We survey pipelines and seabed cables, and I'm tired of renting the gear. I want our own uncrewed underwater survey vehicle: it goes over the side, follows a line along the seabed at up to 6,000 m by itself and comes back with the data. We'd build twelve a year for our own ships. Our crews repair everything at sea with hand tools, so they have to be able to get at it.

It should run 20 hours at 3 knots and recharge within 10. Charging and reading out data mustn't mean opening anything watertight. Make it 48 V, with 600 N of thrust and 30 Nm at each steering surface. The sensors are chosen: on each flank a 3,143 mm listening array (five M6 threads, 740 mm apart) and a side-looking sonar of 1,194 x 92 x 40 mm. Add a Doppler log, multibeam, obstacle sonar, water probe and acoustic modem. It travels in a 20-foot container, 5.9 m inside, on a cradle with 700 mm between its posts that takes 1.25 tonnes dry. It's lifted on one hook. Expect 2 g snatches while it's still draining, and a pull up to 45 degrees off to the side. It may bake to 70 °C on deck and then go into near-freezing water.

If the power or the computer dies, it has to surface on its own. We must be able to find it at night and hook it with nobody in the water. On deck, one pull by hand must stop all the drives. This is a premium tool, so spend where it keeps the vehicle alive and save on the rest. Our shop does general metal and plastics work. It can't lay up composites, and nothing near 4 m long fits the mill or the router.

The designer's answer:

**1. Turn the dive and the hook into numbers**

- Pressure at 6,000 m is 1,025 × 9.81 × 6,000 = 60 MPa. I design for 61.
- I estimate 360 W for propulsion at 3 knots and 250 W for electronics. Twenty hours then takes 12.2 kWh. Two 5 kWh packs last 16 hours, so I fit three.
- The vehicle comes to about 1,110 kg, and I allow 500 litres of trapped water. A 2 g snatch is (1,110 + 500) × 2 × 9.81 = 31.6 kN.

**2. Let the sea in**

One big dry hull is the obvious alternative. An aluminium tube 600 mm across and 4 m long needs a wall of about 56 mm and weighs about 1,075 kg. It displaces only 1,160 kg of seawater, which leaves 85 kg for 198 kg of batteries. So the body floods, and only the electronics stay dry.

The section is a 600 mm square with R150 corners. It encloses 0.341 m², against 0.283 m² for a circle of the same width, and the difference goes to buoyancy. Five bays of 770 mm, which also hold the arrays, make a 3,912 mm straight middle. Nose, tail and propeller bring the length to 5,400 mm.

Syntactic foam at 0.50 g/cm³ fills the upper half, with more blocks in the belly and ends. Its 334 kg occupies 668 litres and lifts 351 kg. Batteries and housings lie low. I estimate the centre of buoyancy 48 mm above the centre of gravity, so 40 Nm of propeller torque heels the vehicle by asin(40 / (1,110 × 9.81 × 0.048)) = 4.4°, which the fins can correct.

**3. Keep two short cylinders dry**

A single housing of double length would exceed the 770 mm rib pitch. I use two, each 300 mm outside, 244 mm bore and 500 mm long, in hard-anodised 7075-T6. The tube's stress is highest in its ends, which are bored to 247.65 mm for the seals: √3 × 61 × 150² / (150² − 123.8²) = 332 MPa without help from the cap, against a yield of 420. The 76 MPa proof test makes that 332 × 76 / 61 = 414 MPa, which is too close: the cap's support has to be worked out first, or the wall thickened. Each cap has two O-rings with backup rings. It also carries a zinc anode, strapped to a cap screw because the anodising insulates.

**4. Fill the drives with oil**

A dry servo would feel 61 MPa over its 18 mm shaft, a push of 15.5 kN. Filled with oil at sea pressure, the shaft needs only a lip seal. One 0.35 litre compensator serves all five drives. Their 2 litres of oil shrink by roughly 0.17 litre through pressure and cooling.

The propeller motor gives 40 Nm at 700 rpm, or 2.9 kW, and peaks at 60 Nm. A 65 Nm magnetic coupling passes this through a closed acetal can, so no shaft pierces the motor case. Two angular contact bearings carry the motor shaft. Two ceramic bearings in the water carry the propeller shaft and its 600 N of thrust. The 344 mm propeller turns in a guard ring with 6 mm of tip clearance.

**5. Set the fins on the diagonals**

Fins reaching 380 mm from the axis in an upright cross would span 760 mm and miss the cradle. In an X they stay inside the hull's square while they are set straight.

At 3 knots the flow presses with 1.2 kPa. On about 0.058 m² of fin, centred some 90 mm behind the stock, that makes about 6 Nm. The 30 Nm asked for therefore decides the drive. A 0.45 Nm motor through 100:1 gives 45 Nm before losses, and the reducer is rated at 31 Nm. Its cross-roller bearing and a polymer bush carry the output shaft.

**6. Lead the hook's pull into the frame**

Six ribs join two side rails, a top rail and two keel channels, all in titanium: the side rails in grade 5, the rest in grade 2. Two beams between the middle ribs hold a 36 mm lifting bar, also in grade 5, over the centre of gravity. With 92.7 mm between the beams' middles, its bending stress is 31,600 × 92.7 / 4 / 4,580 = 160 MPa, against a yield of 828. Round fairleads keep the rope off edges up to 45° of side lead.

**7. Let the skins shrink**

Without composites, the skins are 12.7 mm ABS. They shorten by 0.85% in cold water under pressure, or 33 mm over their length. Screwed fast at both ends, they would load every screw. So each long skin is fixed at one rib and slides in T-slots at the others. End gaps of 11 and 8 mm take its growth in the sun.

The arrays need the opposite: a fixed position. Each is located by its middle screw. The other four pass 10 mm holes under 3 mm washers, which absorb length tolerance. The holes are round because they can be drilled in a rail too long for the mill.

**8. Make failure bring it home**

A 20 kg steel weight hangs on a pin that must be held in by power. If power is lost or the autopilot stops holding it on, a 300 N spring draws the pin, and the vehicle gains about 17 kg of lift. On an acoustic call, a second spring throws out a buoy whose line brings up the lifting rope. The strobe has its own cell. On deck a safety screw, driven in from the flank, holds the weight, so no hand goes under it. A magnetic key pulled through the port cover stops all five drives and leaves the release powered.

**Making twelve a year**

- Ribs, rails and plates: laser-cut titanium, with small holes drilled. Keel rails: sawn channel.
- Long skins: cut by water jet, as a laser chars thick ABS, and bent hot. Nose, tail cone and dome: sheet drawn over plugs, so they taper one way.
- Propeller, guard and small fairings: printed PA12, which needs no moulds. A titanium hub takes the propeller's key and nut.
- Shafts, motor case, servo bodies and housings: turned. Fins: routed phenolic laminate.
- Saddles and chassis braces: routed acetal.
- Bought: foam, packs, motors, reducers, bearings, coupling, sensors, connectors and buoy.

**Assembly and service**

1. Build the servos and thruster, and bolt them to the tail rib.
2. Fill, close and vacuum-test the housings.
3. Join ribs and rails; add sliders, arrays and sockets, then the tail unit and the nose plate.
4. Lower batteries, belly sensors, keel foam, drop weight and housings into the bays. The control housing gets its six aft plugs first, while it hangs just above its saddles and 20 mm forward: with their cables' bends they need up to 118 mm to go on, and in its place the battery behind leaves 103.
5. Plug in the other cables, mostly power to port and signals to starboard. Connect the 6 mm oil hoses and fill the drives.
6. Fit the upper foam, lifting beams and top rail, then skins, propeller and fins.
7. Trim in a tank with 1.3 kg (in water) weights, reached through the belly or behind the nose.

For repairs, the upper skin, the top rail and, in the middle bay, the lifting beams come off, and the upper foam lifts out without unplugging the main cable runs. Charging and data sockets sit behind two flooded covers.

**Check against the brief**

- 6,000 m: to be tested, once the strength of the tubes' ends is settled. Cap ports reach an estimated 299 MPa. In caps 75 mm thick the 76 MPa proof test would take them to 424, just over yield, so the caps are 80 mm thick, for about 424 × (75 / 80)² = 373 MPa. Port edges are still inspected afterwards.
- 20 hours at 3 knots: to be tested; 15 / 0.61 = 24.6 hours on estimated power.
- Recharge in 10 hours: met on paper, 15,000 / (48 × 40) = 7.8 hours, with the rest for the final taper.
- 48 V: met by packs, inverter and motor. Thrust of 600 N: to be tested in a tank.
- 30 Nm per fin: within the reducer's 31 Nm rating; losses in cold oil are to be tested.
- Container: met, 5,400 mm long in 5,900. Cradle: met, at 616 mm wide between posts 700 apart with the fins straight. Turned to stops at 30° they would span about 754 mm and strike the posts, so the stops in the servo heads stand at 20°, for √2 × (372 + 315 × sin 20° + 4) = 684 mm. Steering ends short of them, at 18°, at the cost of wider turns.
- 1.25 tonnes: met at an estimated 1,110 kg, which is also the design mass.
- Hook: not yet met. I estimate 210 MPa in the side rails. Grade 2 would leave 275 / 210 = 1.3 to yield where lifting asks for about 2, so side rails and lifting bar are of dearer titanium grade 5, for 828 / 210 = 3.9. The rest of the load path has still to be worked out to match, the two beams first. A 45° pull bends them sideways with 31,600 × sin 45° / 2 = 11,200 N each, even if they share it evenly; unbraced, that makes 11,200 × 298 × 460 / 757 / 2,200 = 922 MPa at the bar's holes, far over yield. The model has no brace for them yet, and it must not be released without one. A cut rope drops the vehicle, and in a 70 mm slot the rope would clear the top rail's edge by only about 0.5 mm at 45°. So the slot there is 10 mm wider, for 0.5 + 5 / √2 = 4 mm; the skin's softer edge is then the nearest, at about 2 mm or less. Both the rope's lead and the strength are to be tested.
- 70 °C deck, then near-freezing water: to be tested. On the aftmost rib a common slider would have about 9 mm for 9.2 mm of growth, and the countersunk screws have no clearance to take the rest. So the five sliders there and their necks are 2 mm longer, for 11 mm. The others have room enough and stay short, because a longer one would all but touch the multibeam in cold water. Lithium-ion cells are commonly limited to about 60 °C, so the packs' maker must confirm 70, or they need shade or cooling on deck.
- Surfacing, night finding and hooking: provided for, to be tested at sea.
- Hand stop: drawn, with one key that cuts all five drives; to be tested on deck. Charging and data access: met, by wet-mate sockets in flooded wells.
- Repair with hand tools: to be tested on deck.
- Shop limits: nothing is laid up, and the long rails and skins need neither mill nor router. They do need cutting and bending machines that take 3.9 m; the buyer has to say whether the shop has them or must send this work out.
- Sensors: met; all are in the model, with arrays of 3,143 mm on five M6 screws 740 mm apart and side sonars of 1,194 × 92 × 40 mm.
- Following a line by itself: navigator, autopilot board and computer are drawn. Their software has still to be written, then tried at sea with the fins' 18°.
- Cost: not costed.

Two limits stay open until the buyer answers. One propeller has no reserve; that would take a second drive. Fins alone cannot hold the vehicle still in the water; that would take cross thrusters.

design.py (build123d, millimetres) builds the pieces and their assembly, and ends with product, the parts list, where each made piece names the folder of its shop programs. Its other words: bodies: what moves as one, the first standing still; joins: how the copies of a body hold; joints: a tree, each at 0 in the pose drawn; stops: copies that meet at the end of a range; couples: gears, screws, belts and cables; springs: their two ends; cables: drawn only; order: each copy with the way it comes from, and how far; show: about six seconds of the product at work; yearly: how many are made in a year; spec: the ratings, loads, sizes and flows of such a product; drives: what moves each axis; balances: it walks, flies, swims or balances; unit: two parts of one bought reducer or screw. Part 1 of 4:

FILE: design.py
"""SubVex: a free-flooding survey vehicle for 6000 m. X points to the nose, Y to port, Z up; a station is mm forward of the spinner's tip."""

import functools
import math

from build123d import *


# ---------------------------------------------------------------- hull
HALF, CORNER = 300, 150                             # half the section, and its corner radius
SKIN, CONE_WALL = 12.7, 6
FLAT = HALF - CORNER                                # half a flat side
INSIDE = HALF - SKIN
TAIL_RIM, NOSE_RIM = 1095, 5007                     # stations of the two seams; the hull is four skins with flush screws
MID_LENGTH = NOSE_RIM - TAIL_RIM
SEAM = 0.4                                          # the gap at a formed piece's trimmed rim
SHRINK, SWELL = 0.0085, 0.004                       # of a skin on the frame: in cold water at 61 MPa, and at 70 C in the sun
ANCHOR, END_GAPS = 3, (11, 8)                       # so a long one is fixed at this one rib, slides at the others and has room at both ends
CONE_GAP, CONE_SPIGOT = 4, (141, 18)                # and the tail cone's small end slides on a spigot of the guard
RIM_SLOPE = 0.08                                    # both cones leave their seam at this slope
RIM = [(x, HALF - RIM_SLOPE * x, CORNER) for x in (0, 25, 50)]
# Rows of a cone: distance from its rim, half width, corner radius.
TAIL = RIM + [(115, 286, 150), (195, 271, 150), (285, 248, 149), (385, 217, 146), (485, 182, 138), (585, 144, 124), (675, 109, 104), (755, 78, 77)]
NOSE = RIM + [(115, 286, 150), (185, 269, 150), (250, 243, 147), (305, 207, 138), (347, 164, 121), (374, 120, 95), (388, 78, 66), (393, 40, 36)]
FLOOD_HOLE, FLOOD_ROW, OIL_HATCH = 12, 4, 50        # in the nose's underside, and under the compensator
STRIP_FROM, STRIP_TO, STRIP_SLOT = 1425, 4600, 56
PANEL_FROM, PANEL_TO, PANEL_TOP, PANEL_WRAP = 2455, 3655, -103, 20    # the recess ends PANEL_WRAP degrees round the bilge
COVER_X, COVER_D, COVER_GAP, COVER_SCREWS = 4765, 266, 13, 200
COVER_SLOT, COVER_POST = (-1, 2), (40, 9)           # a cover is fixed at one screw and slides under the other: its slot's ends from that screw; its posts' diameter and bore
DOME_X, DOME_WALL = 2290, 4
DOME_HEIGHT, DOME_APEX = 314, 22                    # its crown lies forward of DOME_X
DOME_TAIL, DOME_FRONT, DOME_HALF = (505, 0.57), (276, 0.12), (158, 0.12)      # reach from the crown at its foot, and the share of it that the lean takes
DOME_LEVELS = (0, 0.08, 0.16, 0.24, 0.32, 0.4, 0.48, 0.56, 0.635, 0.71, 0.78, 0.84, 0.89, 0.93, 0.96, 0.98, 0.992, 0.997)
DOME_CLEATS, DOME_CLEAT, DOME_SCREWS = (-170, 130), (40, 30), 44
VENT, DRAIN, PUCK_VENTS = 4, 16, (-60, 25)          # every hollow floods from below and vents at its top
PUCK_X, PUCK, PUCK_SCREWS, PINGER_AT, PINGER = 4470, (320, 150, 90), 230, 45, (60, 70)
MAST_X, MAST_BASE, MAST_SCREWS, ANTENNA_AT, ANTENNA = 1610, (190, 70, 100), (0, 65), -60, (44, 210)
STROBE, ANTENNA_STEM, NUT_RECESS = 24, 104, (52, 11)      # the rod ends in an all-round strobe; its stem brings the connector out below the skin

# ---------------------------------------------------------------- frame
THICK, THIN = 12.7, 6.35                            # titanium plate
RIB_PITCH = 770
RIBS = [TAIL_RIM + 31 + RIB_PITCH * k for k in range(6)]
BAYS = [x + RIB_PITCH / 2 for x in RIBS[:-1]]
OVERHANG = RIBS[0] - THICK / 2 - TAIL_RIM           # from an end rib to its seam: a shrunk skin still lies on that rib
RAIL_END = 16                                       # the rails run so far past the end ribs' middles
RAIL_X, RAIL_LENGTH = RIBS[0] - RAIL_END, RIBS[-1] - RIBS[0] + 2 * RAIL_END
SIDE_Y, SIDE_LOW, SIDE_TOP, SIDE_SCREWS = 260, -62, 65, (36, -36)
SIDE_FACE = SIDE_Y + THICK                          # the side rails carry the vehicle on its eye: 210 MPa when it is snatched at 2 g with 500 litres inside
TOP_WIDTH, TOP_SCREWS, TOP_SLOT, EYE_SLOT = 120, 47, 70, 80          # the wider slot is for the pendant's side lead
TOP_Z = INSIDE - THIN
KEEL_Y, KEEL_Z, KEEL = 135, -250, (45, 35, 4)       # the channels' middle and back; width, legs, wall
NOTCH_PLAY, CORNER_RELIEF = 0.4, 4                  # a rib's corners stand clear of the sliding skins
UPPER_SCREW_Z, LOWER_SCREW_Z, ANCHOR_SCREWS = 85, -79, (50, 70)       # the anchors' spacing: along the top rail, across the rib's foot
SLIDER_ENDS, SLIDER_NECK, SLIDER_HEAD = (-43, 14), (10, 7), (20, 6)   # its ends from its screw, toward the anchor; widths and heights
SLIDER_AHEAD, SLIDER_PLAY, GIRTH_PLAY = 8, 0.3, 4   # its screw from the rib's middle; a skin's edges draw away from the seam as it shrinks
SLIDER_STOPS, SLIDER_PIN, SLIDER_FLARE = (-38, 7), 3, 4.8      # its cross pin, and where its neck flares to a shoulder: it can go 22 toward the anchor and 9 away
AFT_LONGER = 2                                      # on the aftmost rib it needs 9.2 in the sun, and can go 11 away
PLUNGER, PLUNGER_SUNK, DIMPLE = (5, 12, 3, 0.9), 1.2, (3, 1.5)      # thread, length, ball, stroke; the ball holds the slider in line with its skin's hole
STRUT_R, STRUT_D, STRUT_FOOT, ARM = 205, 24, 32, 60
CLEAT_LENGTH, CLEAT_FOOT, CLEAT_SCREWS, CONE_SCREW = 75, 316, (324, 339), 28
EYE_X, EYE_Z, EYE_LOW, EYE_END, EYE_SCREWS, ARCH = 2970, 235, 165, 190, (210, 245), (215, 175)        # the arch: half width and top of the window under it
BEAM_Y, BAR_D, BAR_SEAT = 40, 36, 30                # the two beams' inner faces; the lifting bar, and its holes in them
FAIRLEAD_X, FAIRLEAD_Z, FAIRLEAD, FAIRLEAD_SCREWS = EYE_X - 25, 268, (24, 110, 4), 80      # diameter, length, depth of its flat; the pendant clears all edges up to 45 degrees of side lead
PAD_EYES, PAD_EYE, PAD_EYE_SCREWS, PAD_EYE_SLOT = ((1270, 0), (COVER_X, 50)), (100, 24, 5), 76, (70, 50)      # station and height of the eyes for tag lines and a towing bridle, to port
BUOY_X, CANISTER, FLOAT, BUOY_SCREWS = EYE_X + 160, (240, 2 * BEAM_Y, 107), (222, 60, 72), 160
CANISTER_Z, CANISTER_SCREW_Z = 170, 205
EJECTOR, EJECTOR_COILS, EJECTOR_FREE, EJECTOR_SEATS = (48, 3), 15, 235, (38, 42)      # outside and wire; its bores in canister and float. 80 N and 6 J throw the buoy clear of a dry deck
LID_X, LID, LID_GAP = EYE_X + 120, (340, 96), 2     # a flush lid over the bar; it rides on the recovery float
SONAR_Y, SONAR_Z, SONAR_CANT, SONAR, SONAR_SCREWS, SONAR_WEB = 252, -150, 15, (40, 92), 50, 20
ARRAY_HEIGHT, ARRAY_PROUD, ARRAY_LEAD = 44, 8, 4560
ARRAY_FROM, ARRAY_TO = STRIP_FROM + 20, STRIP_TO - 12                 # clear of the slot's ends when the skin has shrunk
ARRAY_SCREWS = [STRIP_FROM + 90 + 740 * k for k in range(5)]
ARRAY_DATUM, ARRAY_HOLE = ARRAY_SCREWS[2], 10       # the middle screw locates an array; the rail's other four holes take up the tolerance of its length
ARRAY_WASHER = (17, 6.4, 3)                         # DIN 7349, thick enough to bridge them; the screws have button heads, which the keel foam passes
SWITCH_X, SERVICE_BODY, SERVICE_STUD, KEY_DEPTH, PARK_Z = COVER_X - 56, (34, 40), 25, 20, -42         # the stop switch, to port; the parked safety screw, to starboard
WELL_X, WELL_Z, WELL = COVER_X + 23, -18, (88, 80, 54)      # sinks the data socket to port and the charging socket to starboard, with 24 round a cap for gloved fingers
WELL_FLANGE, WELL_FLOOR, WELL_PCD, WELL_RIM = (108, 6), 12, 98, 18
SERVICE_THREAD, SERVICE_CAP, CAP_WING = (22, 30), (32, 36), (48, 8, 13)      # from and to, over a socket's seat; its cap's sleeve: diameter and top
LANE = 222                                          # cables run this far out, between the batteries and the side rails
WINDOW_Y, CABLE_HOLE, HOOK_T, HOOK_SCREWS = 238, 30, 6, (249, (-10, 15))       # a cable's hole passes its plug

# ---------------------------------------------------------------- buoyancy
# The blocks are rigid syntactic foam for 6000 m, 0.50 g/cm3. Its maker casts, shapes and pressure-tests them.
FOAM_PLAY, FOAM_GAP, FOAM_PAD, FOAM_FOOT, FOAM_ROD_Z = 2, 8, (690, 85), 35, 85
PLUG_POCKET, SLIDER_POCKET = (150, 17, 56), (40, 16, 37)      # in a block's inner face: room for the antenna's or the modem's plug; at its ends: room for the sliders
FOAM_LENGTH, FOAM_TOP = RIB_PITCH - THICK - 2 * FOAM_PLAY, INSIDE - 3
ROD_D, ROD_HOLE, ROD_WELL, ROD_LUG = 16, 17, 48, 40
SLAB, TIP_SLAB, SLAB_HOLE = (536, 156, 88), (486, 142, 70), 212       # across, corner, thickness
STRUT_SLOT, COLLAR = (STRUT_D + 1, -1, 3), 24       # a slab's radial slots: width, and ends from the strut's middle; at depth it shrinks 1.8 toward the axis there
KEEL_FOAM_X, KEEL_FOAM, CABLE_TROUGH, KEEL_WELL, KEEL_TONGUE = 1396, (510, 504, 283), (170, 73), 30, (440, 222, 34)
WING_Y, WINGS = 160, ((140, 283), (232, 220))       # it runs on beside the Doppler log, in two steps: length, height
# Trim: two rods in the belly take six weights each, two in the nose four each; a weight is 1.3 kg in water, so the range is 26 kg.
TRIM, TRIM_Y, TRIM_WELL, TRIM_FITTED = (100, 24), 115, 104, (2, 2)    # fitted on each rod: belly, nose
TRIM_X, TRIM_ROOF, TRIM_SEAT, TRIM_RODS = (KEEL_FOAM_X - 70, KEEL_FOAM_X + 70), -105, -62, (240, 120)

# ---------------------------------------------------------------- equipment in the bays
# The housings are of 7075-T6 (yield 420 MPa or more), hard anodised, with a zinc anode on each cap. At 6000 m (61 MPa) a tube bears 312 MPa, a cap 183 in its
# middle and 299 at its ports; each is proved at 76 MPa. A strap joins each anode to a cap screw, and so to the tube; those screws go in with zinc paste.
HOUSING_Z, POWER_X, CONTROL_X = -125, 2015, 4333    # their axis, and the aft ends of their tubes
TUBE_D, TUBE_BORE, TUBE_LENGTH, SEAL_BORE = 300, 244, 500, 247.65     # the standard gland of an AS568-272 ring
CAP_FLANGE, CAP_SPIGOT, CAP_PCD, CAP_GROOVES, CAP_FIT = 50, 30, 276, (56, 67), 0.18      # 0.08 of the fit is left after anodising
PORT_R, PORT_ANGLES, VENT_Y, DRIVE_PORT = 85, [-15 + 42 * k for k in range(6)], -95, 2
ANODE, ANODE_R, ANODE_ANGLE, DOWEL, DOWEL_DEPTH = (50, 20), 95, 230, 8, 11
STRAP, STRAP_SCREW = (20, 0.91), 4                  # width and thickness; the cap screw next to the anode
LEAK_PROBE, LEAK_PROBE_Y = (24, 10, 4), -112        # low on each cap's inner face
SADDLE_AT, SADDLE, SADDLE_BOLTS, SADDLE_EAR = (-CAP_FLANGE / 2, 430), (380, 40), 174, 40     # the aft one holds the cap, and so the chassis, by a dowel
CHASSIS_T, CHASSIS_Y, CHASSIS, CHASSIS_TAB, CHASSIS_SCREWS = 4.76, -62, (196, 430), (90, 56), (56, -22)
FOOT, FOOT_AT, FOOT_SCREWS, PAD = (190, 25), (175, 280), 100, 3.5     # a soft pad, 5 thick when free, takes up the tube's tolerance and its shrinking
BRACE_AT, BRACE, BRACE_PLAY = 226.5, (14, 20, 16), 0.1      # the arch between the feet: width of its legs and of its crown, thickness
GRID_X, GRID_Z, RADIO_HOLES = (20, 84), (90, 200, 250, 310, 350, 410), (36, 60)       # the chassis' fixing holes
SERVICE_LOOP = 110                                  # a fore cap's leads run so far past their terminals and back
CARD, CARD_LIFT, BOARD = (80, 126), 8, 1.6
BATTERY_X, BATTERY, BATTERY_SCREWS, BATTERY_LEAD_Z = (3245, 3630, 4000), (360, 416, 282), 280, 8
DOPPLER_X, MULTIBEAM_X, WEIGHT_X = 1765, 2772, 2955
BELLY_PLATE, BELLY_HOLE, BELLY_PCD, BELLY_SCREWS = (206, 314), 172, 189, 150
MULTIBEAM, MULTIBEAM_SCREWS = (150, 180, 122), 110
WEIGHT, STEM, WEIGHT_PLAY, PIN_HEIGHT, PIN_D, PIN_STROKE = (168, 115), 20, 1, 100, 10, 34
HANGER_BOSS, HANGER_FLAT, RELEASE_STUD, RELEASE_LENGTH = 116, 52, 40, 120
SAFETY_Z, SAFETY_HOLE, SAFETY_NOTCH = -222, (12, 20), (40, 42)      # out of the water an M10 screw holds the weight, put in from port through a notch in the skin: its length, degrees round the bilge
GUIDE, GUIDE_STUD, GUIDE_SEAT = (24, 17, 152), 15, 20      # the tube that leads this screw: outside, bore, length
BELLY_Z = KEEL_Z + THIN
LOOKOUT_Z, PROBE_Z, PROBE_SCREWS, INTAKE = 35, -70, 52, (16, 151)     # the probe's intake reaches the sea through the nose
PLUG_TIP, DRIVE_TIP = 55, 75                        # from a connector's seat to where its cable leaves

# ---------------------------------------------------------------- propeller and its drive
HUB_X, HUB, PROP_D, BLADES, PROP_PITCH, BLADE_Z = 200, (140, 100), 344, 3, 450, 74
BLADE = [(60, 62, 14), (95, 76, 11), (130, 92, 8), (160, 96, 6), (176, 78, 4)]     # radius, chord, thickness
GUARD_X, GUARD_D, RING, STAYS = 303, 376, (-44, 24, 10), 4                         # the ring's ends from GUARD_X, and its thickness
SPINNER = [(0, 13), (14, 30), (50, 49), (120, 64), (200, 70)]                      # station, radius
SHAFT_X, STERN_X, GUARD_PCD, WET_BEARINGS = 170, 330, 66, (338, 394)               # all from here on
HUB_SLEEVE, HUB_FLANGE, HUB_PCD = (36, 60), (92, 10), 72
COUPLING_X, COUPLING_PCD, CAN_X, INNER_ROTOR_X, COUPLING_END = 436, 52, 451, 459, 505
CASE_D, CASE_PCD, AFT_SHIELD_X, CASE_X, CASE_LENGTH = 206, 193, 517, 532, 134
MOTOR_SHAFT_X, STATOR_X, STATOR, ROTOR_X, ROTOR = 474, 566, (180, 130, 66), 574, (128, 36, 50)
FORE_SHIELD_X, FORE_SHIELD, MOTOR_PORT_Y, OIL_PORT_X, POST_R, POST_STUD = 650, 58, 52, 641, 92, 15
LEAD_ROOM = (160, 16)                               # in the fore shield, for the slack of the motor's leads
FORE_BEARING_X = FORE_SHIELD_X + LEAD_ROOM[1]
PROP_KEY, PROP_KEY_X, MOTOR_KEY, MOTOR_KEYS_X = (6, 6, 50), 231, (8, 7, 25), (490, 599)
KEY_TIGHT = 0.02                                    # a keyway is P9
COMPENSATOR_Z, COMPENSATOR = -150, (90, 120)        # it keeps 2 litres of oil above sea pressure; each drive is filled under vacuum through its nipple
FILL_AT = 40                                        # its level gauge and filling coupling, from the tail rib
# Bearings sit on k5 and in H7. Screws in titanium go in with thread locker, which also keeps them from galling.
FIT, PILOT_FIT, BOND = 0.04, 0.1, 0.06               # off a shaft that slides in, off a large spigot (H8/f7); on a stator's bonded seat

# ---------------------------------------------------------------- fins and their servos
FIN_X, FIN_AFT, FIN_FORE, FIN_TIP, FIN_T, FIN_GAP, FIN_TRAVEL = 770, 500, 1085, (380, 372), 25, 5, 18
FIN_EDGE, FIN_TAPERS = 9, (90, 220)                 # thickness at its two edges, and the lengths over which it thins
FIN_ANGLES = (45, 135, 225, 315)
SERVO_R, SERVO_D, SERVO_LENGTH, SERVO_FLAT = 70, 100, 122, 50.5       # heights from here on count from the body's foot
SERVO_BOLTS, SERVO_BOLT_Y, SERVO_PORT, SERVO_OIL = (42, 60), 12, 22, 100
CAP_SCREW_PCD, PLATE_PCD, REDUCER_PCD, OUTPUT_PCD, HEAD_PCD, DRIVER_PCD = 82, 57, 71, 27, 91, 51
DRIVER_Z, DRIVER_D, MAGNET_Z, PLATE_Z, SERVO_SHAFT_Z, SERVO_STATOR_Z, SERVO_ROTOR_Z = 10, 60, 14, 30, 31, 41, 45
DRIVER_PLUGS = {"bus": (19.5, 0), "motor": (0, 20.5), "hall": (0, -20.5)}
SERVO_BEARINGS, REDUCER_Z, OUTPUT_Z, HEAD_Z, SEAL_Z, BUSH_Z = (32, 65), 76, 110, 114, 126, 137
STOCK_D, STOCK_Z, DRIVE_PIN_Z, SHAFT_TOP, STOCK_SHOULDER, STOCK_TOP, FIN_PINS = 18, 151, 160, 184, 212, 276, (230, 262)
STOCK_HOLE, ROD_FOOT, ROD_TOP, DRIVE_PIN, PRELOAD = 40, 26, 121, 8, 0.8
MAGNET, MAGNET_SEAT, ROD_SEAT = (8, 3), 8.1, 4.1    # the encoder's disc; the bores in which it and its rod are bonded
HOLDER_Z, HOLDER_CUP, HOLDER_SLEEVE = 15, (10, 4), (5.95, 22)      # the magnet's holder: diameters, and their ends from its foot
OIL_GROOVE = (9.6, 20, 36, 6)                       # under the reducer, so that the oil reaches motor and board: width, radii of its ends, depth
TAIL_RIB_X = FIN_X + SERVO_FLAT
SLABS_X = (RAIL_X - 2 * SLAB[2], RAIL_X + RAIL_LENGTH + SLAB[2])
TIP_SLABS_X = (SLABS_X[0] - TIP_SLAB[2], SLABS_X[1] + SLAB[2])
NOSE_PLATE_X = TIP_SLABS_X[1] + TIP_SLAB[2]

# ---------------------------------------------------------------- standard sizes
PITCH = {2.5: 0.45, 3: 0.5, 4: 0.7, 5: 0.8, 6: 1, 8: 1.25, 10: 1.5, 12: 1.75, 16: 2}
CLEAR = {2.5: 2.9, 3: 3.4, 4: 4.5, 5: 5.5, 6: 6.6, 8: 9, 10: 11, 12: 13.5}
SOCKET_HEAD = {2.5: (4.5, 2), 3: (5.5, 2.5), 4: (7, 3), 5: (8.5, 4), 6: (10, 5), 8: (13, 6), 10: (16, 8)}    # ISO 4762: head, key
BUTTON_HEAD = {6: (10.5, 3.3, 4)}                   # ISO 7380: head, its height, key
LOCK_NUT = {10: (16, 8.4, 11.4), 12: (18, 10.8, 14.4), 16: (24, 14.8, 19.6)}          # ISO 7040: across flats, height of the hexagon and overall
UNS_1, UNF_5_8, UNF_7_16, OIL_THREAD, M20_FINE = (25.4, 25.4 / 14), (15.875, 25.4 / 18), (11.113, 25.4 / 20), (10, 1), (20, 1.5)    # diameter, pitch
GROOVE = {2: (1.5, 2.65), 3: (2.25, 4), 3.53: (2.82, 6.2)}           # O-ring cord: depth and width of its groove
LEAD_IN = 20                                        # degrees, at the mouth of every bore that an O-ring enters
STUD = {UNS_1: 22, UNF_5_8: 16, UNF_7_16: 12}       # length of a bulkhead connector's thread
BACKUP = 1.3
SUNK_HEAD = 1.12                                    # radius of an ISO 10642 head, in diameters of its screw
BASE = (Align.CENTER, Align.CENTER, Align.MIN)
SIDES = (1, -1)                                     # port, starboard


# ================================================================ features
def facing(at, out):
    """A place on a face: its z points out of the work."""
    return Location(Plane(origin=at, z_dir=out))


def lifted(z):
    return Pos(0, 0, z)


def circle_of(pcd, count, start=0, z=0, down=False):
    """Places on a bolt circle, on a face that looks up or down."""
    return [Rot(0, 0, start + 360 * k / count) * Pos(pcd / 2, 0, z) * Rot(180 * down, 0, 0) for k in range(count)]


def contour(points):
    return Face(Wire.make_polygon([(r, 0, z) for r, z in points]))


def steps(outside, inside=(), edge=0.5):
    """Half the section of a turned piece, with chamfered edges. Each step is (diameter, the z where it ends), from z = 0 up."""
    def stairs(rows):
        starts = [0, *(z for _, z in rows)]
        return [point for (d, z), start in zip(rows, starts) for point in ((d / 2, start), (d / 2, z))]

    corners = [Vector(p) for p in stairs(outside) + stairs(inside or [(0, outside[-1][1])])[::-1]]
    points = []
    for before, here, after in zip(corners[-1:] + corners, corners, corners[1:] + corners[:1]):
        size = min(edge, 0.3 * (here - before).length, 0.3 * (after - here).length)
        if here.X and size >= 0.15 and (here - before).cross(after - here).Z > 0:
            points += [here + (other - here).normalized() * size for other in (before, after)]
        else:
            points.append(here)
    return contour([(p.X, p.Y) for p in points])


def groove(bottom, z, width, top):
    """The section of a groove between two diameters."""
    return contour([(bottom / 2, z), (top / 2 + 1, z), (top / 2 + 1, z + width), (bottom / 2, z + width)])


def seal_groove(bore, z, cord):
    return groove(bore - 2 * GROOVE[cord][0], z, GROOVE[cord][1], bore)


def lead_in(bore, z, length):
    """The section of the cone at a bore's mouth z; a negative length runs down from there."""
    return contour([(0, z), (bore / 2 + abs(length) * math.tan(math.radians(LEAD_IN)), z), (bore / 2, z + length), (0, z + length)])


def sink(piece, outline, **hole):
    """Cuts a hole at each current place, and notes it on the piece for the drilling programs."""
    for place in Locations(Location()).locations:
        piece.__dict__.setdefault("holes", []).append(dict(hole, at=place.position, along=-Plane(place).z_dir))
    add(Solid.revolve(contour([(0, outline[0][1]), *outline]), 360, Axis.Z), mode=Mode.SUBTRACT)


def drilled(piece, d, depth, blind=False, ream=False, sunk=0, run_out=0):
    """A plain hole; sunk is the size of the ISO 10642 screw whose head lies in it, and the countersink goes on run_out above that head."""
    mouth = [(SUNK_HEAD * sunk + run_out, run_out), (d / 2, d / 2 - SUNK_HEAD * sunk)] if sunk else [(d / 2, 0)]
    sink(piece, [*mouth, (d / 2, -depth), (0, -depth - (0.3 if ream else 0.18) * d * blind)], d=d, depth=depth, blind=blind, ream=ream, sunk=2 * SUNK_HEAD * sunk)


def tapped(piece, thread, reach, through=0):
    """A tapped hole for a screw that goes reach into it; through is the thickness where the drill breaks out."""
    d, pitch = thread if isinstance(thread, tuple) else (thread, PITCH[thread])
    core = round(d - pitch, 1) if d < 13 else round(2 * (d - pitch)) / 2
    length = min(reach + 2 * pitch, through or math.inf)
    depth = through or length + 2 * pitch
    floor = [(core / 2, -length), (core / 2, -depth)] * (depth > length) + [(0, -depth - 0.18 * core * (not through))]
    sink(piece, [(d / 2, 0), (d / 2, -length), *floor], d=core, depth=depth, blind=not through, tap=d, pitch=pitch, length=length)


def finished(piece):
    piece.part.holes = getattr(piece, "holes", [])
    return piece.part


def diagonal(half, corner):
    """How far a rounded square reaches along its diagonal."""
    return (half - corner) * math.sqrt(2) + corner


def hollow_rows(rows, closed):
    """The rows of a cone's inside, one wall in from its outside."""
    def slope(k, reach):
        (x0, v0), (x1, v1), (x2, v2) = [(r[0], reach(*r[1:])) for r in (rows[max(k - 1, 0)], rows[k], rows[min(k + 1, len(rows) - 1)])]
        legs = [(math.atan2(a - b, v - u), 1 / math.hypot(a - b, v - u)) for u, a, v, b in ((x0, v0, x1, v1), (x1, v1, x2, v2)) if v > u]
        return sum(angle * weight for angle, weight in legs) / sum(weight for _, weight in legs)

    inner = []
    for k, (x, half, corner) in enumerate(rows):
        side, edge = slope(k, lambda h, c: h), slope(k, diagonal)
        back = CONE_WALL * math.sin(side) if 0 < k < len(rows) - 1 or k and closed else 0
        width, reach = [v - (CONE_WALL - back * math.sin(a)) / math.cos(a) for v, a in ((half, side), (diagonal(half, corner), edge))]
        inner.append((x - back, width, min((width * math.sqrt(2) - reach) / (math.sqrt(2) - 1), width - 0.5)))
    return inner


def faired(rows):
    with BuildPart() as body:
        for x, half, corner in rows:
            with BuildSketch(Plane.YZ.offset(x)):
                RectangleRounded(2 * half, 2 * half, corner)
        loft()
    return body.part


def tail_reach(station):
    """The tail cone's radius under a fin."""
    line = [(TAIL_RIM - x, diagonal(half, corner)) for x, half, corner in TAIL]
    return next(b + (a - b) * (station - v) / (u - v) for (u, a), (v, b) in zip(line, line[1:]) if station >= v)


CORNER_TILT = math.degrees(math.atan(RIM_SLOPE * math.sqrt(2)))
CONE_SEAT = Pos(CONE_SCREW, 0, diagonal(HALF - RIM_SLOPE * CONE_SCREW, CORNER)) * Rot(0, CORNER_TILT, 0)
CONE_SEATS = [Rot(a, 0, 0) * CONE_SEAT for a in FIN_ANGLES]
STRUTS = circle_of(2 * STRUT_R, 4)
PORTS = [Rot(0, 0, a) * Pos(PORT_R, 0) for a in PORT_ANGLES]
UNDER = Rot(180, 0, 0)


def make_nose():
    with BuildPart() as p:
        add(faired(NOSE))
        add(faired(hollow_rows(NOSE, closed=True)), mode=Mode.SUBTRACT)
        with Locations(*CONE_SEATS):
            drilled(p, CLEAR[5], CONE_WALL + 1, sunk=5, run_out=1)
        x, half, _ = NOSE[FLOOD_ROW]
        with Locations(*[facing((x, y, -half - 4), (0, 0, -1)) for y in (-40, 0, 40)]):
            drilled(p, FLOOD_HOLE, 14)
        with Locations(facing((NOSE[-1][0], 0, PROBE_Z), (1, 0, 0))):      # for the probe's intake
            drilled(p, INTAKE[0] + 2, 14)
    return finished(p)


def make_tail_cone():
    with BuildPart() as p:
        add(faired(TAIL))
        add(faired(hollow_rows(TAIL, closed=False)), mode=Mode.SUBTRACT)
        with Locations(*CONE_SEATS):
            drilled(p, CLEAR[5], CONE_WALL + 1, sunk=5, run_out=1)
        with Locations(*[Rot(a, 0, 0) * Pos(TAIL_RIM - FIN_X, 0, tail_reach(FIN_X) + 10) for a in FIN_ANGLES]):
            drilled(p, STOCK_HOLE, 26)
        with Locations(facing((TAIL_RIM - TAIL_RIB_X + FILL_AT, 0, -TAIL[5][1] - 4), (0, 0, -1))):
            drilled(p, OIL_HATCH, 32)
    return finished(p)


def half_skin(way):
    """The upper (1) or lower (-1) skin from the tail seam forward, with its half of the strips' slots, of the round openings and of the aft pad eye's."""
    with BuildPart() as p:
        with BuildSketch(Plane.YZ.offset(END_GAPS[0])):
            RectangleRounded(2 * HALF, 2 * HALF, CORNER)
            RectangleRounded(2 * INSIDE, 2 * INSIDE, CORNER - SKIN, mode=Mode.SUBTRACT)
            with Locations((0, -way * HALF)):
                Rectangle(3 * HALF, 2 * HALF, mode=Mode.SUBTRACT)
        extrude(amount=MID_LENGTH - sum(END_GAPS))
        with BuildSketch(Plane.XZ):
            with Locations(((STRIP_FROM + STRIP_TO) / 2 - TAIL_RIM, 0)):
                RectangleRounded(STRIP_TO - STRIP_FROM, STRIP_SLOT, 8)
            with Locations((COVER_X - TAIL_RIM, 0)):
                Circle(COVER_D / 2 + COVER_GAP)
        extrude(amount=HALF, both=True, mode=Mode.SUBTRACT)
        place, sizes = drawn_out(PAD_EYES[0][0], *PAD_EYE_SLOT)
        with BuildSketch(Plane.XZ), Locations(place):                 # to port
            SlotOverall(*sizes)
        extrude(amount=-HALF, mode=Mode.SUBTRACT)
    return p.part


# Station, y and diameter of the openings in the back and in the belly
BACK_HOLES = [(MAST_X + ANTENNA_AT, 0, CABLE_HOLE), (MAST_X + sum(MAST_SCREWS) / 2, 0, DRAIN), (PUCK_X + PINGER_AT, 0, DRAIN)] + [(PUCK_X + PUCK_VENTS[0], s * PUCK_VENTS[1], DRAIN) for s in SIDES]
FAIRING_HOLES = [(MAST_X + x, 0) for x in MAST_SCREWS] + [(PUCK_X + s * PUCK_SCREWS / 2, 0) for s in SIDES] + [(DOME_X + x, s * DOME_SCREWS / 2) for x in DOME_CLEATS for s in SIDES]
BATTERY_BOLTS_X = [x + s * BATTERY_SCREWS / 2 for x in BATTERY_X for s in SIDES]
BELLY_HOLES = [(x, 0, TRIM_WELL) for x in TRIM_X] + [(x, s * KEEL_Y, DRAIN) for x in BATTERY_BOLTS_X for s in SIDES]      # the drains pass the batteries' screws
# Station, length and width of the openings round what stands on the frame
BACK_SLOTS = [(DOME_X, 150, 150), (LID_X, *[size + 2 * LID_GAP for size in LID])]
BELLY_SLOTS = [(x, BELLY_HOLE + 4, BELLY_HOLE + 4) for x in (DOPPLER_X, WEIGHT_X)]
MULTIBEAM_WINDOW = (MULTIBEAM_X, MULTIBEAM[0] + 6, MULTIBEAM[1] + 6)


def skin_seat(rib, y, z, out):
    """Where a skin's screw goes into its slider; its x points to the anchor."""
    way = 1 if rib <= ANCHOR else -1
    return Location(Plane(origin=(RIBS[rib] + way * SLIDER_AHEAD, y, z), x_dir=(way, 0, 0), z_dir=out))


UPPER_SEATS = [skin_seat(k, s * HALF, UPPER_SCREW_Z, (0, s, 0)) for k in range(len(RIBS)) for s in SIDES]
LOWER_SEATS = [skin_seat(k, s * HALF, LOWER_SCREW_Z, (0, s, 0)) for k in range(len(RIBS)) for s in SIDES] + [skin_seat(k, 0, -HALF, (0, 0, -1)) for k in range(len(RIBS)) if k != ANCHOR]
UPPER_ANCHORS = [Pos(RIBS[ANCHOR] + s * ANCHOR_SCREWS[0] / 2, 0, HALF) for s in SIDES]
LOWER_ANCHORS = [Pos(RIBS[ANCHOR], s * ANCHOR_SCREWS[1] / 2, -HALF) * UNDER for s in SIDES]


def drawn_out(x, length, width):
    """The place and the sizes of an opening that stays clear while the skin slides."""
    reach = RIBS[ANCHOR] - x
    return (x - TAIL_RIM - round(reach * (SHRINK - SWELL) / 2), 0), (length + math.ceil(abs(reach) * (SHRINK + SWELL)), width)


def skin_openings(way):
    """Those in the back (1) or in the belly (-1)."""
    with BuildSketch() as openings:
        for x, y, d in BACK_HOLES if way > 0 else BELLY_HOLES:
            with Locations((x - TAIL_RIM, y)):
                Circle(d / 2)
        for place, sizes in [drawn_out(*slot) for slot in (BACK_SLOTS if way > 0 else BELLY_SLOTS)]:
            with Locations(place):
                SlotOverall(*sizes)
        if way < 0:
            place, sizes = drawn_out(*MULTIBEAM_WINDOW)
            with Locations(place):
                RectangleRounded(*sizes, 10)
    return openings.sketch


def make_upper_skin():
    with BuildPart() as p:
        add(half_skin(1))
        extrude(lifted(INSIDE) * skin_openings(1), SKIN, mode=Mode.SUBTRACT)
        with Locations(*[(x - TAIL_RIM, y, HALF) for x, y in FAIRING_HOLES]):
            drilled(p, CLEAR[5], SKIN)
        with Locations(*[Pos(-TAIL_RIM, 0) * seat for seat in UPPER_SEATS + UPPER_ANCHORS]):
            drilled(p, CLEAR[5], SKIN, sunk=5)
    return finished(p)


def recess(wrap):
    """The section of an opening in the port flank, from the panel's top to so many degrees round the bilge."""
    reach, angle = 2 * CORNER, math.radians(wrap)
    return [(FLAT, -FLAT), (FLAT + reach * math.cos(angle), -FLAT - reach * math.sin(angle)), (FLAT + reach, PANEL_TOP), (FLAT, PANEL_TOP)]


def make_lower_skin():
    (notch, _), (length, _) = drawn_out(WEIGHT_X, SAFETY_NOTCH[0], 0)
    with BuildPart() as p:
        add(half_skin(-1))
        with BuildSketch(Plane.YZ.offset(PANEL_FROM - TAIL_RIM)):
            Polygon(*recess(PANEL_WRAP), align=None)
            mirror(about=Plane.YZ)
        extrude(amount=PANEL_TO - PANEL_FROM, mode=Mode.SUBTRACT)
        with BuildSketch(Plane.YZ.offset(notch)):   # for the safety screw
            Polygon(*recess(SAFETY_NOTCH[1]), align=None)
        extrude(amount=length / 2, both=True, mode=Mode.SUBTRACT)
        extrude(lifted(-HALF) * skin_openings(-1), SKIN, mode=Mode.SUBTRACT)
        with Locations(*[Pos(-TAIL_RIM, 0) * seat for seat in LOWER_SEATS + LOWER_ANCHORS]):
            drilled(p, CLEAR[5], SKIN, sunk=5)
    return finished(p)


SLIDER_PIN_SEAT = facing((SLIDER_STOPS[0], SLIDER_NECK[0] / 2, -SLIDER_NECK[1] / 2), (0, 1, 0))


def skin_slider(longer=0):
    """Screwed fast under a skin, it runs lengthwise in a T-slot of a rib, where its shoulder and its pin keep it"""
    (neck, high), (head, thick), (start, end) = SLIDER_NECK, SLIDER_HEAD, SLIDER_ENDS
    with BuildPart() as p:
        with Locations((start, 0, 0)):
            Box(end + longer - start, head, high + thick, align=(Align.MIN, Align.CENTER, Align.MAX))
        with BuildSketch(), Locations(*[(SLIDER_STOPS[1] + longer + SLIDER_FLARE, s * (neck + head) / 2) for s in SIDES]):
            RectangleRounded(2 * (end - start), head, SLIDER_FLARE, align=(Align.MAX, Align.CENTER))
        extrude(amount=-high, mode=Mode.SUBTRACT)
        with Locations((0, 0), (-SLIDER_AHEAD, 0)):                   # for the skin's screw and the plunger
            tapped(p, 5, high + thick, through=high + thick)
        with Locations(SLIDER_PIN_SEAT):
            drilled(p, SLIDER_PIN, neck)
    return finished(p)


def make_skin_slider():
    return skin_slider()


def make_aft_skin_slider():
    """For the aftmost rib, where the skins grow farthest"""
    return skin_slider(AFT_LONGER)


def cover(keyed=False):
    with BuildPart() as p:
        with BuildSketch():
            Circle(COVER_D / 2)
            if keyed:
                with Locations((SWITCH_X - COVER_X, 0)):
                    Circle(11, mode=Mode.SUBTRACT)
                with Locations((PAD_EYES[1][0] - COVER_X, -PAD_EYES[1][1])):
                    SlotOverall(*PAD_EYE_SLOT, mode=Mode.SUBTRACT)
        extrude(amount=SKIN)
        with Locations((-COVER_SCREWS / 2, 0, SKIN)):
            drilled(p, CLEAR[5], SKIN, sunk=5)
        with BuildSketch(), Locations(((COVER_SCREWS + sum(COVER_SLOT)) / 2, 0)):
            SlotCenterToCenter(COVER_SLOT[1] - COVER_SLOT[0], CLEAR[5])
        extrude(amount=SKIN, mode=Mode.SUBTRACT)
        chamfer(p.edges(Select.LAST).group_by(Axis.Z)[-1], SUNK_HEAD * 5 - CLEAR[5] / 2)
    return finished(p)


def make_round_cover():
    return cover()


def make_key_cover():
    """The port one; the stop key and the fore pad eye stand through it"""
    return cover(keyed=True)


def make_eye_lid():
    with BuildPart() as p:
        with BuildSketch():
            SlotOverall(*LID)
        extrude(amount=SKIN)
        with Locations(*[(BUOY_X - LID_X + s * BUOY_SCREWS / 2, 0, SKIN) for s in SIDES]):
            drilled(p, CLEAR[5], SKIN, sunk=5)
    return finished(p)


def make_cover_post():
    length = INSIDE - SIDE_FACE
    with BuildPart() as p:
        revolve(steps([(COVER_POST[0], length)], [(COVER_POST[1], length)]), Axis.Z)
    return finished(p)


def dome_rings(wall=0, count=36):
    """Points round each of the dome's rows; with a wall, those of its inside."""
    rings = []
    for level in DOME_LEVELS:
        tail, front, half = [reach * (1 - lean * level) * math.sqrt(1 - level ** 5) for reach, lean in (DOME_TAIL, DOME_FRONT, DOME_HALF)]
        turns = [2 * math.pi * k / count for k in range(count)]
        across = [math.sin(t) * (1 + (0.5 - 0.3 * level) * math.cos(t)) for t in turns]       # a teardrop, less pointed toward the crown
        rings.append([Vector(DOME_APEX + (front - tail) / 2 + (front + tail) / 2 * math.cos(t), half * y / max(across), level * DOME_HEIGHT) for t, y in zip(turns, across)])
    inner = []
    for below, ring, above in zip(rings[:1] + rings, rings, rings[1:] + rings[-1:]):
        inner.append([])
        for k, point in enumerate(ring):
            legs = [leg for leg in (point - below[k], above[k] - point) if leg.length]
            rise = sum((leg / leg.length ** 2 for leg in legs), Vector())
            spot = point - (ring[(k + 1) % count] - ring[k - 1]).cross(rise).normalized() * wall
            inner[-1].append(spot - rise * (spot.Z / rise.Z) if ring is rings[0] else Vector(spot.X, spot.Y, point.Z - wall) if ring is rings[-1] else spot)
    return inner


def through_rings(rings):
    return Solid.make_loft([Wire([Edge.make_spline(ring, periodic=True, parameters=list(range(len(ring) + 1)))]) for ring in rings])


def make_dome():
    with BuildPart() as p:
        add(through_rings(dome_rings()))
        add(through_rings(dome_rings(DOME_WALL)), mode=Mode.SUBTRACT)
        split(bisect_by=Plane.XY.offset(SEAM))
        with Locations((DOME_APEX, 0, DOME_HEIGHT)):
            drilled(p, 2 * VENT, DOME_WALL + 2)
    return finished(p)


def dome_cleat(x):
    """A bar bonded across the dome's foot, with a bond line of 0.15."""
    with BuildPart() as p:
        with Locations((x, 0, 0)):
            Box(DOME_CLEAT[0], 2 * HALF, DOME_CLEAT[1], align=BASE)
        add(through_rings(dome_rings(DOME_WALL + 0.15)), mode=Mode.INTERSECT)
        with Locations(*[Pos(x, s * DOME_SCREWS / 2) * UNDER for s in SIDES]):
            drilled(p, 3.8, 18, blind=True)
    return finished(p)


def make_aft_dome_cleat():
    return dome_cleat(DOME_CLEATS[0])


def make_fore_dome_cleat():
    return dome_cleat(DOME_CLEATS[1])


def make_puck():
    length, width, height = PUCK
    with BuildPart() as p:
        with BuildSketch():
            Ellipse(length / 2, width / 2)
        extrude(amount=height)
        fillet(p.edges().sort_by(Axis.Z)[-1], 3)
        with BuildSketch():                         # hollow underneath
            Ellipse(length / 2 - 6, width / 2 - 6)
            with Locations((PINGER_AT, 0)):
                Circle(PINGER[0] / 2 + 6, mode=Mode.SUBTRACT)
            Rectangle(length, 16, mode=Mode.SUBTRACT)
        extrude(amount=height - 6, mode=Mode.SUBTRACT)
        with Locations((PINGER_AT, 0, 8)):
            Cylinder(PINGER[0] / 2 + 1, height, align=BASE, mode=Mode.SUBTRACT)
        with Locations(Pos(PINGER_AT, 0) * UNDER):
            drilled(p, CLEAR[6], 8)
        with Locations(*[(PUCK_VENTS[0], s * PUCK_VENTS[1], height) for s in SIDES]):
            drilled(p, VENT, 6)
        with Locations(*circle_of(PUCK_SCREWS, 2, down=True)):
            drilled(p, 3.8, 18, blind=True)
    return finished(p)


def make_mast_base():
    length, width, height = MAST_BASE
    with BuildPart() as p:
        with BuildSketch():
            SlotOverall(length, width)
        extrude(amount=height)
        fillet(p.edges().group_by(Axis.Z)[-1], 3)
        with Locations((ANTENNA_AT, 0)):            # for the antenna's nut and stem
            Cylinder(NUT_RECESS[0] / 2, NUT_RECESS[1], align=BASE, mode=Mode.SUBTRACT)
            Cylinder(10.3, height, align=BASE, mode=Mode.SUBTRACT)
        with Locations((sum(MAST_SCREWS) / 2, 0)):
            Box(40, 52, height - 10, align=BASE, mode=Mode.SUBTRACT)
            with Locations((0, 0, height)):
                drilled(p, VENT, 10)
        with Locations(*[Pos(x, 0) * UNDER for x in MAST_SCREWS]):
            drilled(p, 3.8, 18, blind=True)
    return finished(p)


FIN_ENDS, FIN_SHOULDER = (FIN_AFT - FIN_X, FIN_FORE - FIN_X), SERVO_R + STOCK_SHOULDER


def fin_plan():
    """X runs forward from the stock, Y out from the vehicle's axis."""
    (aft, fore), shoulder = FIN_ENDS, FIN_SHOULDER
    root = lambda x: (x, round(tail_reach(FIN_X + x)) + FIN_GAP)
    with BuildSketch() as plan:
        with BuildLine():
            ThreePointArc(root(aft), root(-140), root(-22))
            Polyline(root(-22), (-22, shoulder), (16, shoulder))
            ThreePointArc((16, shoulder), root(160), root(fore))
            Polyline(root(fore), (fore, FIN_TIP[1]), (aft, FIN_TIP[0]), root(aft))
        make_face()
        fillet(plan.vertices().sort_by_distance((-22, shoulder, 0))[0], 5)
    return plan.sketch


def make_fin():
    """It turns as a whole."""
    aft, fore = FIN_ENDS
    with BuildPart() as p:
        extrude(fin_plan(), amount=FIN_T / 2, both=True)
        with BuildSketch(Plane.XZ):
            flank = [(aft, FIN_EDGE / 2), (aft + FIN_TAPERS[0], FIN_T / 2), (fore - FIN_TAPERS[1], FIN_T / 2), (fore, FIN_EDGE / 2)]
            Polygon(*[(x, -z) for x, z in flank], *flank[::-1], align=None)
        extrude(amount=-2 * HALF, mode=Mode.INTERSECT)
        with Locations(facing((0, FIN_SHOULDER, 0), (0, -1, 0))):
            drilled(p, STOCK_D, STOCK_TOP - STOCK_SHOULDER + 3, blind=True, ream=True)
        with Locations(*[(0, SERVO_R + z, FIN_T / 2) for z in FIN_PINS]):
            drilled(p, 5, FIN_T)
    return finished(p)


# ================================================================ frame: a rib's X is the vehicle's Y, its Y the vehicle's Z
SIDE_SEATS = [facing((s * SIDE_Y, z, THICK / 2), (s, 0, 0)) for s in SIDES for z in SIDE_SCREWS]
TOP_SEATS = [facing((s * TOP_SCREWS, TOP_Z, THICK / 2), (0, 1, 0)) for s in SIDES]
KEEL_SEATS = [facing((s * KEEL_Y, KEEL_Z, THICK / 2), (0, -1, 0)) for s in SIDES]
SONAR_BACK = Pos(SONAR_Y, SONAR_Z) * Rot(0, 0, -SONAR_CANT) * Pos(-SONAR[0] / 2, 0)
SLOT_FLOOR = INSIDE - SLIDER_NECK[1] - SLIDER_HEAD[1] - SLIDER_PLAY
DIMPLES = [facing((s * SLOT_FLOOR, z, THICK / 2), (s, 0, 0)) for s in SIDES for z in (UPPER_SCREW_Z, LOWER_SCREW_Z)] + [facing((0, -SLOT_FLOOR, THICK / 2), (0, -1, 0))]
CLEAT_HOLES = [place for r in CLEAT_SCREWS for place in circle_of(2 * r, 4, 45)]


def rib_outline():
    lip, across = SLIDER_NECK[1] - SLIDER_PLAY, GIRTH_PLAY + NOTCH_PLAY
    slots = [Pos(s * INSIDE, z + math.copysign(GIRTH_PLAY / 2, z)) * Rot(0, 0, 90 * s) for s in SIDES for z in (UPPER_SCREW_Z, LOWER_SCREW_Z)] + [Pos(0, -INSIDE)]
    with BuildSketch() as outline:
        RectangleRounded(2 * INSIDE, 2 * INSIDE, CORNER - SKIN + CORNER_RELIEF)
        with Locations(*slots):
            Rectangle(SLIDER_NECK[0] + across, 2 * SLIDER_NECK[1], mode=Mode.SUBTRACT)
            with Locations((0, lip)):
                Rectangle(SLIDER_HEAD[0] + across, SLIDER_HEAD[1] + 2 * SLIDER_PLAY, align=(Align.CENTER, Align.MIN), mode=Mode.SUBTRACT)
        with Locations(*[(s * (SIDE_Y + 25), (SIDE_LOW + SIDE_TOP) / 2) for s in SIDES]):
            Rectangle(50, SIDE_TOP - SIDE_LOW + NOTCH_PLAY, mode=Mode.SUBTRACT)
        with Locations((0, TOP_Z + 25)):
            Rectangle(TOP_WIDTH + NOTCH_PLAY, 50, mode=Mode.SUBTRACT)
        with Locations(*[(s * KEEL_Y, KEEL_Z - 25) for s in SIDES]):
            Rectangle(KEEL[0] + NOTCH_PLAY, 50, mode=Mode.SUBTRACT)
    return outline.sketch

def drill_rib_edges(p):
    with Locations(*SIDE_SEATS, *TOP_SEATS, *KEEL_SEATS):
        tapped(p, 6, 12.5)
    with Locations(*DIMPLES):                       # for the sliders' plungers
        drilled(p, *DIMPLE, blind=True)


def make_rib():
    canted = lambda out, up: tuple((SONAR_BACK * Pos(out, up)).position)[:2]
    mirrored = lambda points: [(-x, y) for x, y in points[::-1]]
    notch = [canted(0, -SONAR[1] / 2 - 1), canted(120, -SONAR[1] / 2 - 1), (HALF + 40, canted(0, SONAR[1] / 2 + 1)[1]), canted(0, SONAR[1] / 2 + 1)]
    window = [(88, KEEL_Z), (88, -228), (170, -228), canted(-SONAR_WEB, -60), canted(-SONAR_WEB, 60), (WINDOW_Y, -76), (WINDOW_Y, 28)]
    with BuildSketch() as lower:
        Polygon(*window, *mirrored(window), align=None)
        fillet(lower.vertices(), 8)
    with BuildSketch() as upper:
        RectangleRounded(2 * ARCH[0], 2 * ARCH[1], 90)
        Rectangle(2 * HALF, 2 * 56, mode=Mode.SUBTRACT)
        split(bisect_by=Plane.XZ, keep=Keep.BOTTOM)
    with BuildPart() as p:
        with BuildSketch():
            add(rib_outline())
            add([lower.sketch, upper.sketch], mode=Mode.SUBTRACT)
            Polygon(*notch, align=None, mode=Mode.SUBTRACT)
            Polygon(*mirrored(notch), align=None, mode=Mode.SUBTRACT)
        extrude(amount=THICK)
        drill_rib_edges(p)
        with Locations(*[facing((s * ANCHOR_SCREWS[1] / 2, -INSIDE, THICK / 2), (0, -1, 0)) for s in SIDES]):
            tapped(p, 5, 8)
        with Locations(*[(s * (BEAM_Y + THICK / 2), z, THICK) for s in SIDES for z in EYE_SCREWS]):
            drilled(p, CLEAR[8], THICK, sunk=8)
        with Locations(*[(s * HOOK_SCREWS[0], z, THICK) for s in SIDES for z in HOOK_SCREWS[1]]):
            tapped(p, 5, THICK, through=THICK)
        backs = [(canted(0, v * SONAR_SCREWS / 2), canted(1, v * SONAR_SCREWS / 2)) for v in SIDES]
        with Locations(*[facing((s * a[0], a[1], THICK / 2), (s * (b[0] - a[0]), b[1] - a[1], 0)) for a, b in backs for s in SIDES]):
            drilled(p, CLEAR[6], SONAR_WEB)
    return finished(p)


def make_end_rib():
    with BuildSketch() as window:
        with Locations((0, 10)):
            RectangleRounded(2 * WINDOW_Y, 2 * WINDOW_Y, 115)
        with PolarLocations(STRUT_R + 30, 4):
            SlotCenterToCenter(60, ARM + 4, mode=Mode.SUBTRACT)
    with BuildPart() as p:
        with BuildSketch():
            add(rib_outline())
            add(window.sketch, mode=Mode.SUBTRACT)
        extrude(amount=THICK)
        drill_rib_edges(p)
        with Locations(*[Pos(0, 0, THICK) * place for place in STRUTS]):
            drilled(p, CLEAR[10], THICK, sunk=10)
        with Locations(*[Pos(0, 0, THICK) * place for place in CLEAT_HOLES]):
            drilled(p, CLEAR[5], THICK, sunk=5)
    return finished(p)


def make_cable_hook():
    """Screwed to a rib, it carries the cables of one side; they lift out of it."""
    y, levels = HOOK_SCREWS
    with BuildPart() as p:
        with BuildSketch() as outline:
            Polygon((y + 9, levels[1] + 9), (LANE + 10, levels[1] + 9), (LANE + 10, -75), (LANE - 9, -75), (LANE - 9, -4), (LANE - 19, -4), (LANE - 19, -86), (y + 9, -86), align=None)
            fillet(outline.vertices(), 4)
            with Locations(*[(y, z) for z in levels]):
                Circle(CLEAR[5] / 2, mode=Mode.SUBTRACT)
        extrude(amount=HOOK_T)
    return finished(p)


def make_side_rail():
    with BuildPart() as p:
        with BuildSketch():
            with Locations((RAIL_LENGTH / 2, (SIDE_LOW + SIDE_TOP) / 2)):
                RectangleRounded(RAIL_LENGTH, SIDE_TOP - SIDE_LOW, 3)
            with Locations(*[(x - RAIL_X, (SIDE_TOP + FOAM_ROD_Z - ROD_LUG) / 2) for x in BAYS]):
                SlotCenterToCenter(FOAM_ROD_Z - SIDE_TOP + ROD_LUG, ROD_LUG, rotation=90)
            with Locations((ARRAY_LEAD - RAIL_X, 0)):
                Circle(CABLE_HOLE / 2, mode=Mode.SUBTRACT)
            with Locations((WELL_X - RAIL_X, WELL_Z)):
                Circle(WELL[0] / 2 + WELL_RIM)
                Circle((WELL[0] + NOTCH_PLAY) / 2, mode=Mode.SUBTRACT)
        extrude(amount=THICK)
        with Locations(*[(x - RAIL_X, FOAM_ROD_Z, THICK) for x in BAYS]):
            drilled(p, CLEAR[8], THICK)
        with Locations(*[(x - RAIL_X, z, THICK) for x in RIBS for z in SIDE_SCREWS], (ARRAY_DATUM - RAIL_X, 0, THICK)):
            drilled(p, CLEAR[6], THICK)
        with Locations(*[(x - RAIL_X, 0, THICK) for x in ARRAY_SCREWS if x != ARRAY_DATUM]):
            drilled(p, ARRAY_HOLE, THICK)
        with Locations(*[(COVER_X - RAIL_X + s * COVER_SCREWS / 2, 0, THICK) for s in SIDES]):
            tapped(p, 5, THICK, through=THICK)
        with Locations((SWITCH_X - RAIL_X, 0, THICK)):
            tapped(p, M20_FINE, THICK, through=THICK)
        with Locations((SWITCH_X - RAIL_X, PARK_Z, THICK)):
            tapped(p, 10, THICK, through=THICK)
        with Locations(*[(WELL_X - RAIL_X, WELL_Z + s * WELL_PCD / 2, THICK) for s in SIDES]):
            tapped(p, 4, THICK, through=THICK)
        with Locations(*[(x - RAIL_X + s * PAD_EYE_SCREWS / 2, z, THICK) for x, z in PAD_EYES for s in SIDES]):
            tapped(p, 8, THICK, through=THICK)
    return finished(p)


def make_socket_well():
    outside, inside, length = WELL
    with BuildPart() as p:
        revolve(steps([(outside, length - WELL_FLANGE[1]), (WELL_FLANGE[0], length)], [(M20_FINE[0] + 0.5, WELL_FLOOR), (inside, length)]), Axis.Z)
        with Locations(*circle_of(WELL_PCD, 2, 90, length)):
            drilled(p, CLEAR[4], WELL_FLANGE[1])
    return finished(p)


def make_top_rail():
    slots = [(a + 40, b - 40) for a, b in zip(RIBS, RIBS[1:]) if not a < DOME_X < b] + [(RIBS[1] + 40, DOME_X - 80), (DOME_X + 80, RIBS[2] - 40)]
    with BuildPart() as p:
        with BuildSketch():
            with Locations((RAIL_LENGTH / 2, 0)):
                RectangleRounded(RAIL_LENGTH, TOP_WIDTH, 3)
            for start, end in slots:
                with Locations(((start + end) / 2 - RAIL_X, 0)):
                    SlotOverall(end - start, EYE_SLOT if start < EYE_X < end else TOP_SLOT, mode=Mode.SUBTRACT)
            with Locations((DOME_X - RAIL_X, 0)):
                Circle(CABLE_HOLE / 2, mode=Mode.SUBTRACT)
                with PolarLocations(45, 2):
                    Circle(CLEAR[6] / 2, mode=Mode.SUBTRACT)
        extrude(amount=THIN)
        with Locations(*[(x - RAIL_X, s * TOP_SCREWS, THIN) for x in RIBS for s in SIDES]):
            drilled(p, CLEAR[6], THIN, sunk=6)
        with Locations(*[(seat.position.X - RAIL_X, 0, THIN) for seat in UPPER_ANCHORS]):
            tapped(p, 5, THIN, through=THIN)
    return finished(p)


SADDLES_X = [x + at for x in (POWER_X, CONTROL_X) for at in SADDLE_AT]
PLATE_BOLTS_X = [x + s * BELLY_SCREWS / 2 for x in (DOPPLER_X, WEIGHT_X) for s in SIDES] + [MULTIBEAM_X + s * MULTIBEAM_SCREWS / 2 for s in SIDES]


def make_keel_rail():
    """A channel with its back at z = 0 and its legs up; it is fitted legs down."""
    width, legs, wall = KEEL
    with BuildPart() as p:
        with BuildSketch(Plane.YZ):
            Rectangle(width, legs, align=(Align.CENTER, Align.MIN))
            with Locations((0, wall)):
                Rectangle(width - 2 * wall, legs, align=(Align.CENTER, Align.MIN), mode=Mode.SUBTRACT)
        extrude(amount=RAIL_LENGTH)
        for size, stations in ((6, RIBS + PLATE_BOLTS_X), (8, SADDLES_X + BATTERY_BOLTS_X), (12, [KEEL_FOAM_X])):
            with Locations(*[Pos(x - RAIL_X, 0) * UNDER for x in stations]):
                drilled(p, CLEAR[size], wall)
    return finished(p)


CLEAT_FRAME = Pos(OVERHANG, 0, THICK / 2) * Rot(-90, 0, 0)           # a cone's own frame, seen from its cleat


def make_cone_cleat():
    """X runs from the rib into the cone, Y out along the hull's diagonal."""
    low = diagonal(INSIDE, CORNER - SKIN + CORNER_RELIEF) - 0.2       # under the sliding skin, as the rib's corner is
    top = diagonal(HALF - CONE_WALL, CORNER - CONE_WALL) - 0.3        # its square edge lies in a round corner
    with BuildPart() as p:
        with BuildSketch():
            Polygon((0, CLEAT_FOOT), (25, CLEAT_FOOT), (CLEAT_LENGTH, CLEAT_FOOT + 14), (CLEAT_LENGTH, top - (CLEAT_LENGTH - OVERHANG) * RIM_SLOPE * math.sqrt(2)), (OVERHANG, top), (OVERHANG, low), (0, low), align=None)
        extrude(amount=THICK)
        with Locations(*[facing((0, r, THICK / 2), (-1, 0, 0)) for r in CLEAT_SCREWS]):
            tapped(p, 5, 12.5)
        with Locations(CLEAT_FRAME * CONE_SEAT * Pos(0, 0, -CONE_WALL)):
            tapped(p, 5, 11)
    return finished(p)


def make_lifting_eye():
    """One of two beams between the middle ribs. They carry the lifting bar over the centre of gravity, its fairleads and the recovery canister."""
    start = RIBS[2] + THICK / 2
    span, top, eye = RIB_PITCH - THICK, TOP_Z - 4, EYE_X - start
    with BuildPart() as p:
        with BuildSketch():
            Polygon((0, EYE_END), (eye - 80, EYE_LOW), (eye + 80, EYE_LOW), (span, EYE_END), (span, top), (0, top), align=None)
            with Locations((eye, EYE_Z)):
                Circle(BAR_SEAT / 2, mode=Mode.SUBTRACT)
        extrude(amount=THICK)
        with Locations(*[facing((x, z, THICK / 2), (way, 0, 0)) for x, way in ((0, -1), (span, 1)) for z in EYE_SCREWS]):
            tapped(p, 8, 17.5)
        with Locations(*[(BUOY_X - start + s * BUOY_SCREWS / 2, CANISTER_SCREW_Z, THICK) for s in SIDES], *[(FAIRLEAD_X - start + s * FAIRLEAD_SCREWS / 2, FAIRLEAD_Z, THICK) for s in SIDES]):
            drilled(p, CLEAR[6], THICK)
    return finished(p)


def make_lifting_bar():
    """Shut in between the beams; the recovery pendant is spliced round it."""
    end = BAR_SEAT - NOTCH_PLAY
    with BuildPart() as p:
        revolve(steps([(end, THICK), (BAR_D, THICK + 2 * BEAM_Y), (end, 2 * (THICK + BEAM_Y))], edge=1), Axis.Z)
    return finished(p)


def make_fairlead():
    """A round cheek along X, with its flat at z = 0 against a beam."""
    d, length, flat = FAIRLEAD
    with BuildPart() as p:
        with BuildSketch(Plane.YZ), Locations((0, flat - d / 2)):
            Circle(d / 2)
        extrude(amount=length / 2, both=True)
        split(bisect_by=Plane.XY, keep=Keep.BOTTOM)
        with Locations(*circle_of(FAIRLEAD_SCREWS, 2)):
            tapped(p, 6, 12.5)
    return finished(p)


def make_ejector_spring():
    outside, wire = EJECTOR
    with BuildPart() as p:
        with BuildSketch():
            Circle(outside / 2)
            Circle(outside / 2 - wire, mode=Mode.SUBTRACT)
        extrude(amount=sum(EJECTOR_SEATS))
    return finished(p)


def spider(disc):
    """A disc with four arms that reach the struts."""
    with BuildSketch() as outline:
        Circle(disc / 2)
        with PolarLocations(STRUT_R / 2, 4):
            SlotCenterToCenter(STRUT_R, ARM)
    return outline.sketch


SERVO_BOLT_HOLES = [Rot(0, 0, a) * Pos(SERVO_R + z, s * SERVO_BOLT_Y) for a in FIN_ANGLES for z in SERVO_BOLTS for s in SIDES]
COMPENSATOR_HOLES = [Pos(0, COMPENSATOR_Z + s * 22) for s in SIDES]


def make_tail_rib():
    with BuildPart() as p:
        with BuildSketch():
            add(spider(300))
            Circle(72, mode=Mode.SUBTRACT)
            with PolarLocations(SERVO_R + SERVO_PORT, 4, 45):
                Circle(14, mode=Mode.SUBTRACT)
        extrude(amount=THICK)
        for size, places in ((10, STRUTS), (8, circle_of(2 * POST_R, 4)), (6, SERVO_BOLT_HOLES + COMPENSATOR_HOLES)):
            with Locations(*[Pos(0, 0, THICK) * place for place in places]):
                drilled(p, CLEAR[size], THICK)
    return finished(p)


NOSE_SENSOR_HOLES = [Pos(s * 40, LOOKOUT_Z) for s in SIDES] + [Pos(s * PROBE_SCREWS / 2, PROBE_Z) for s in SIDES]
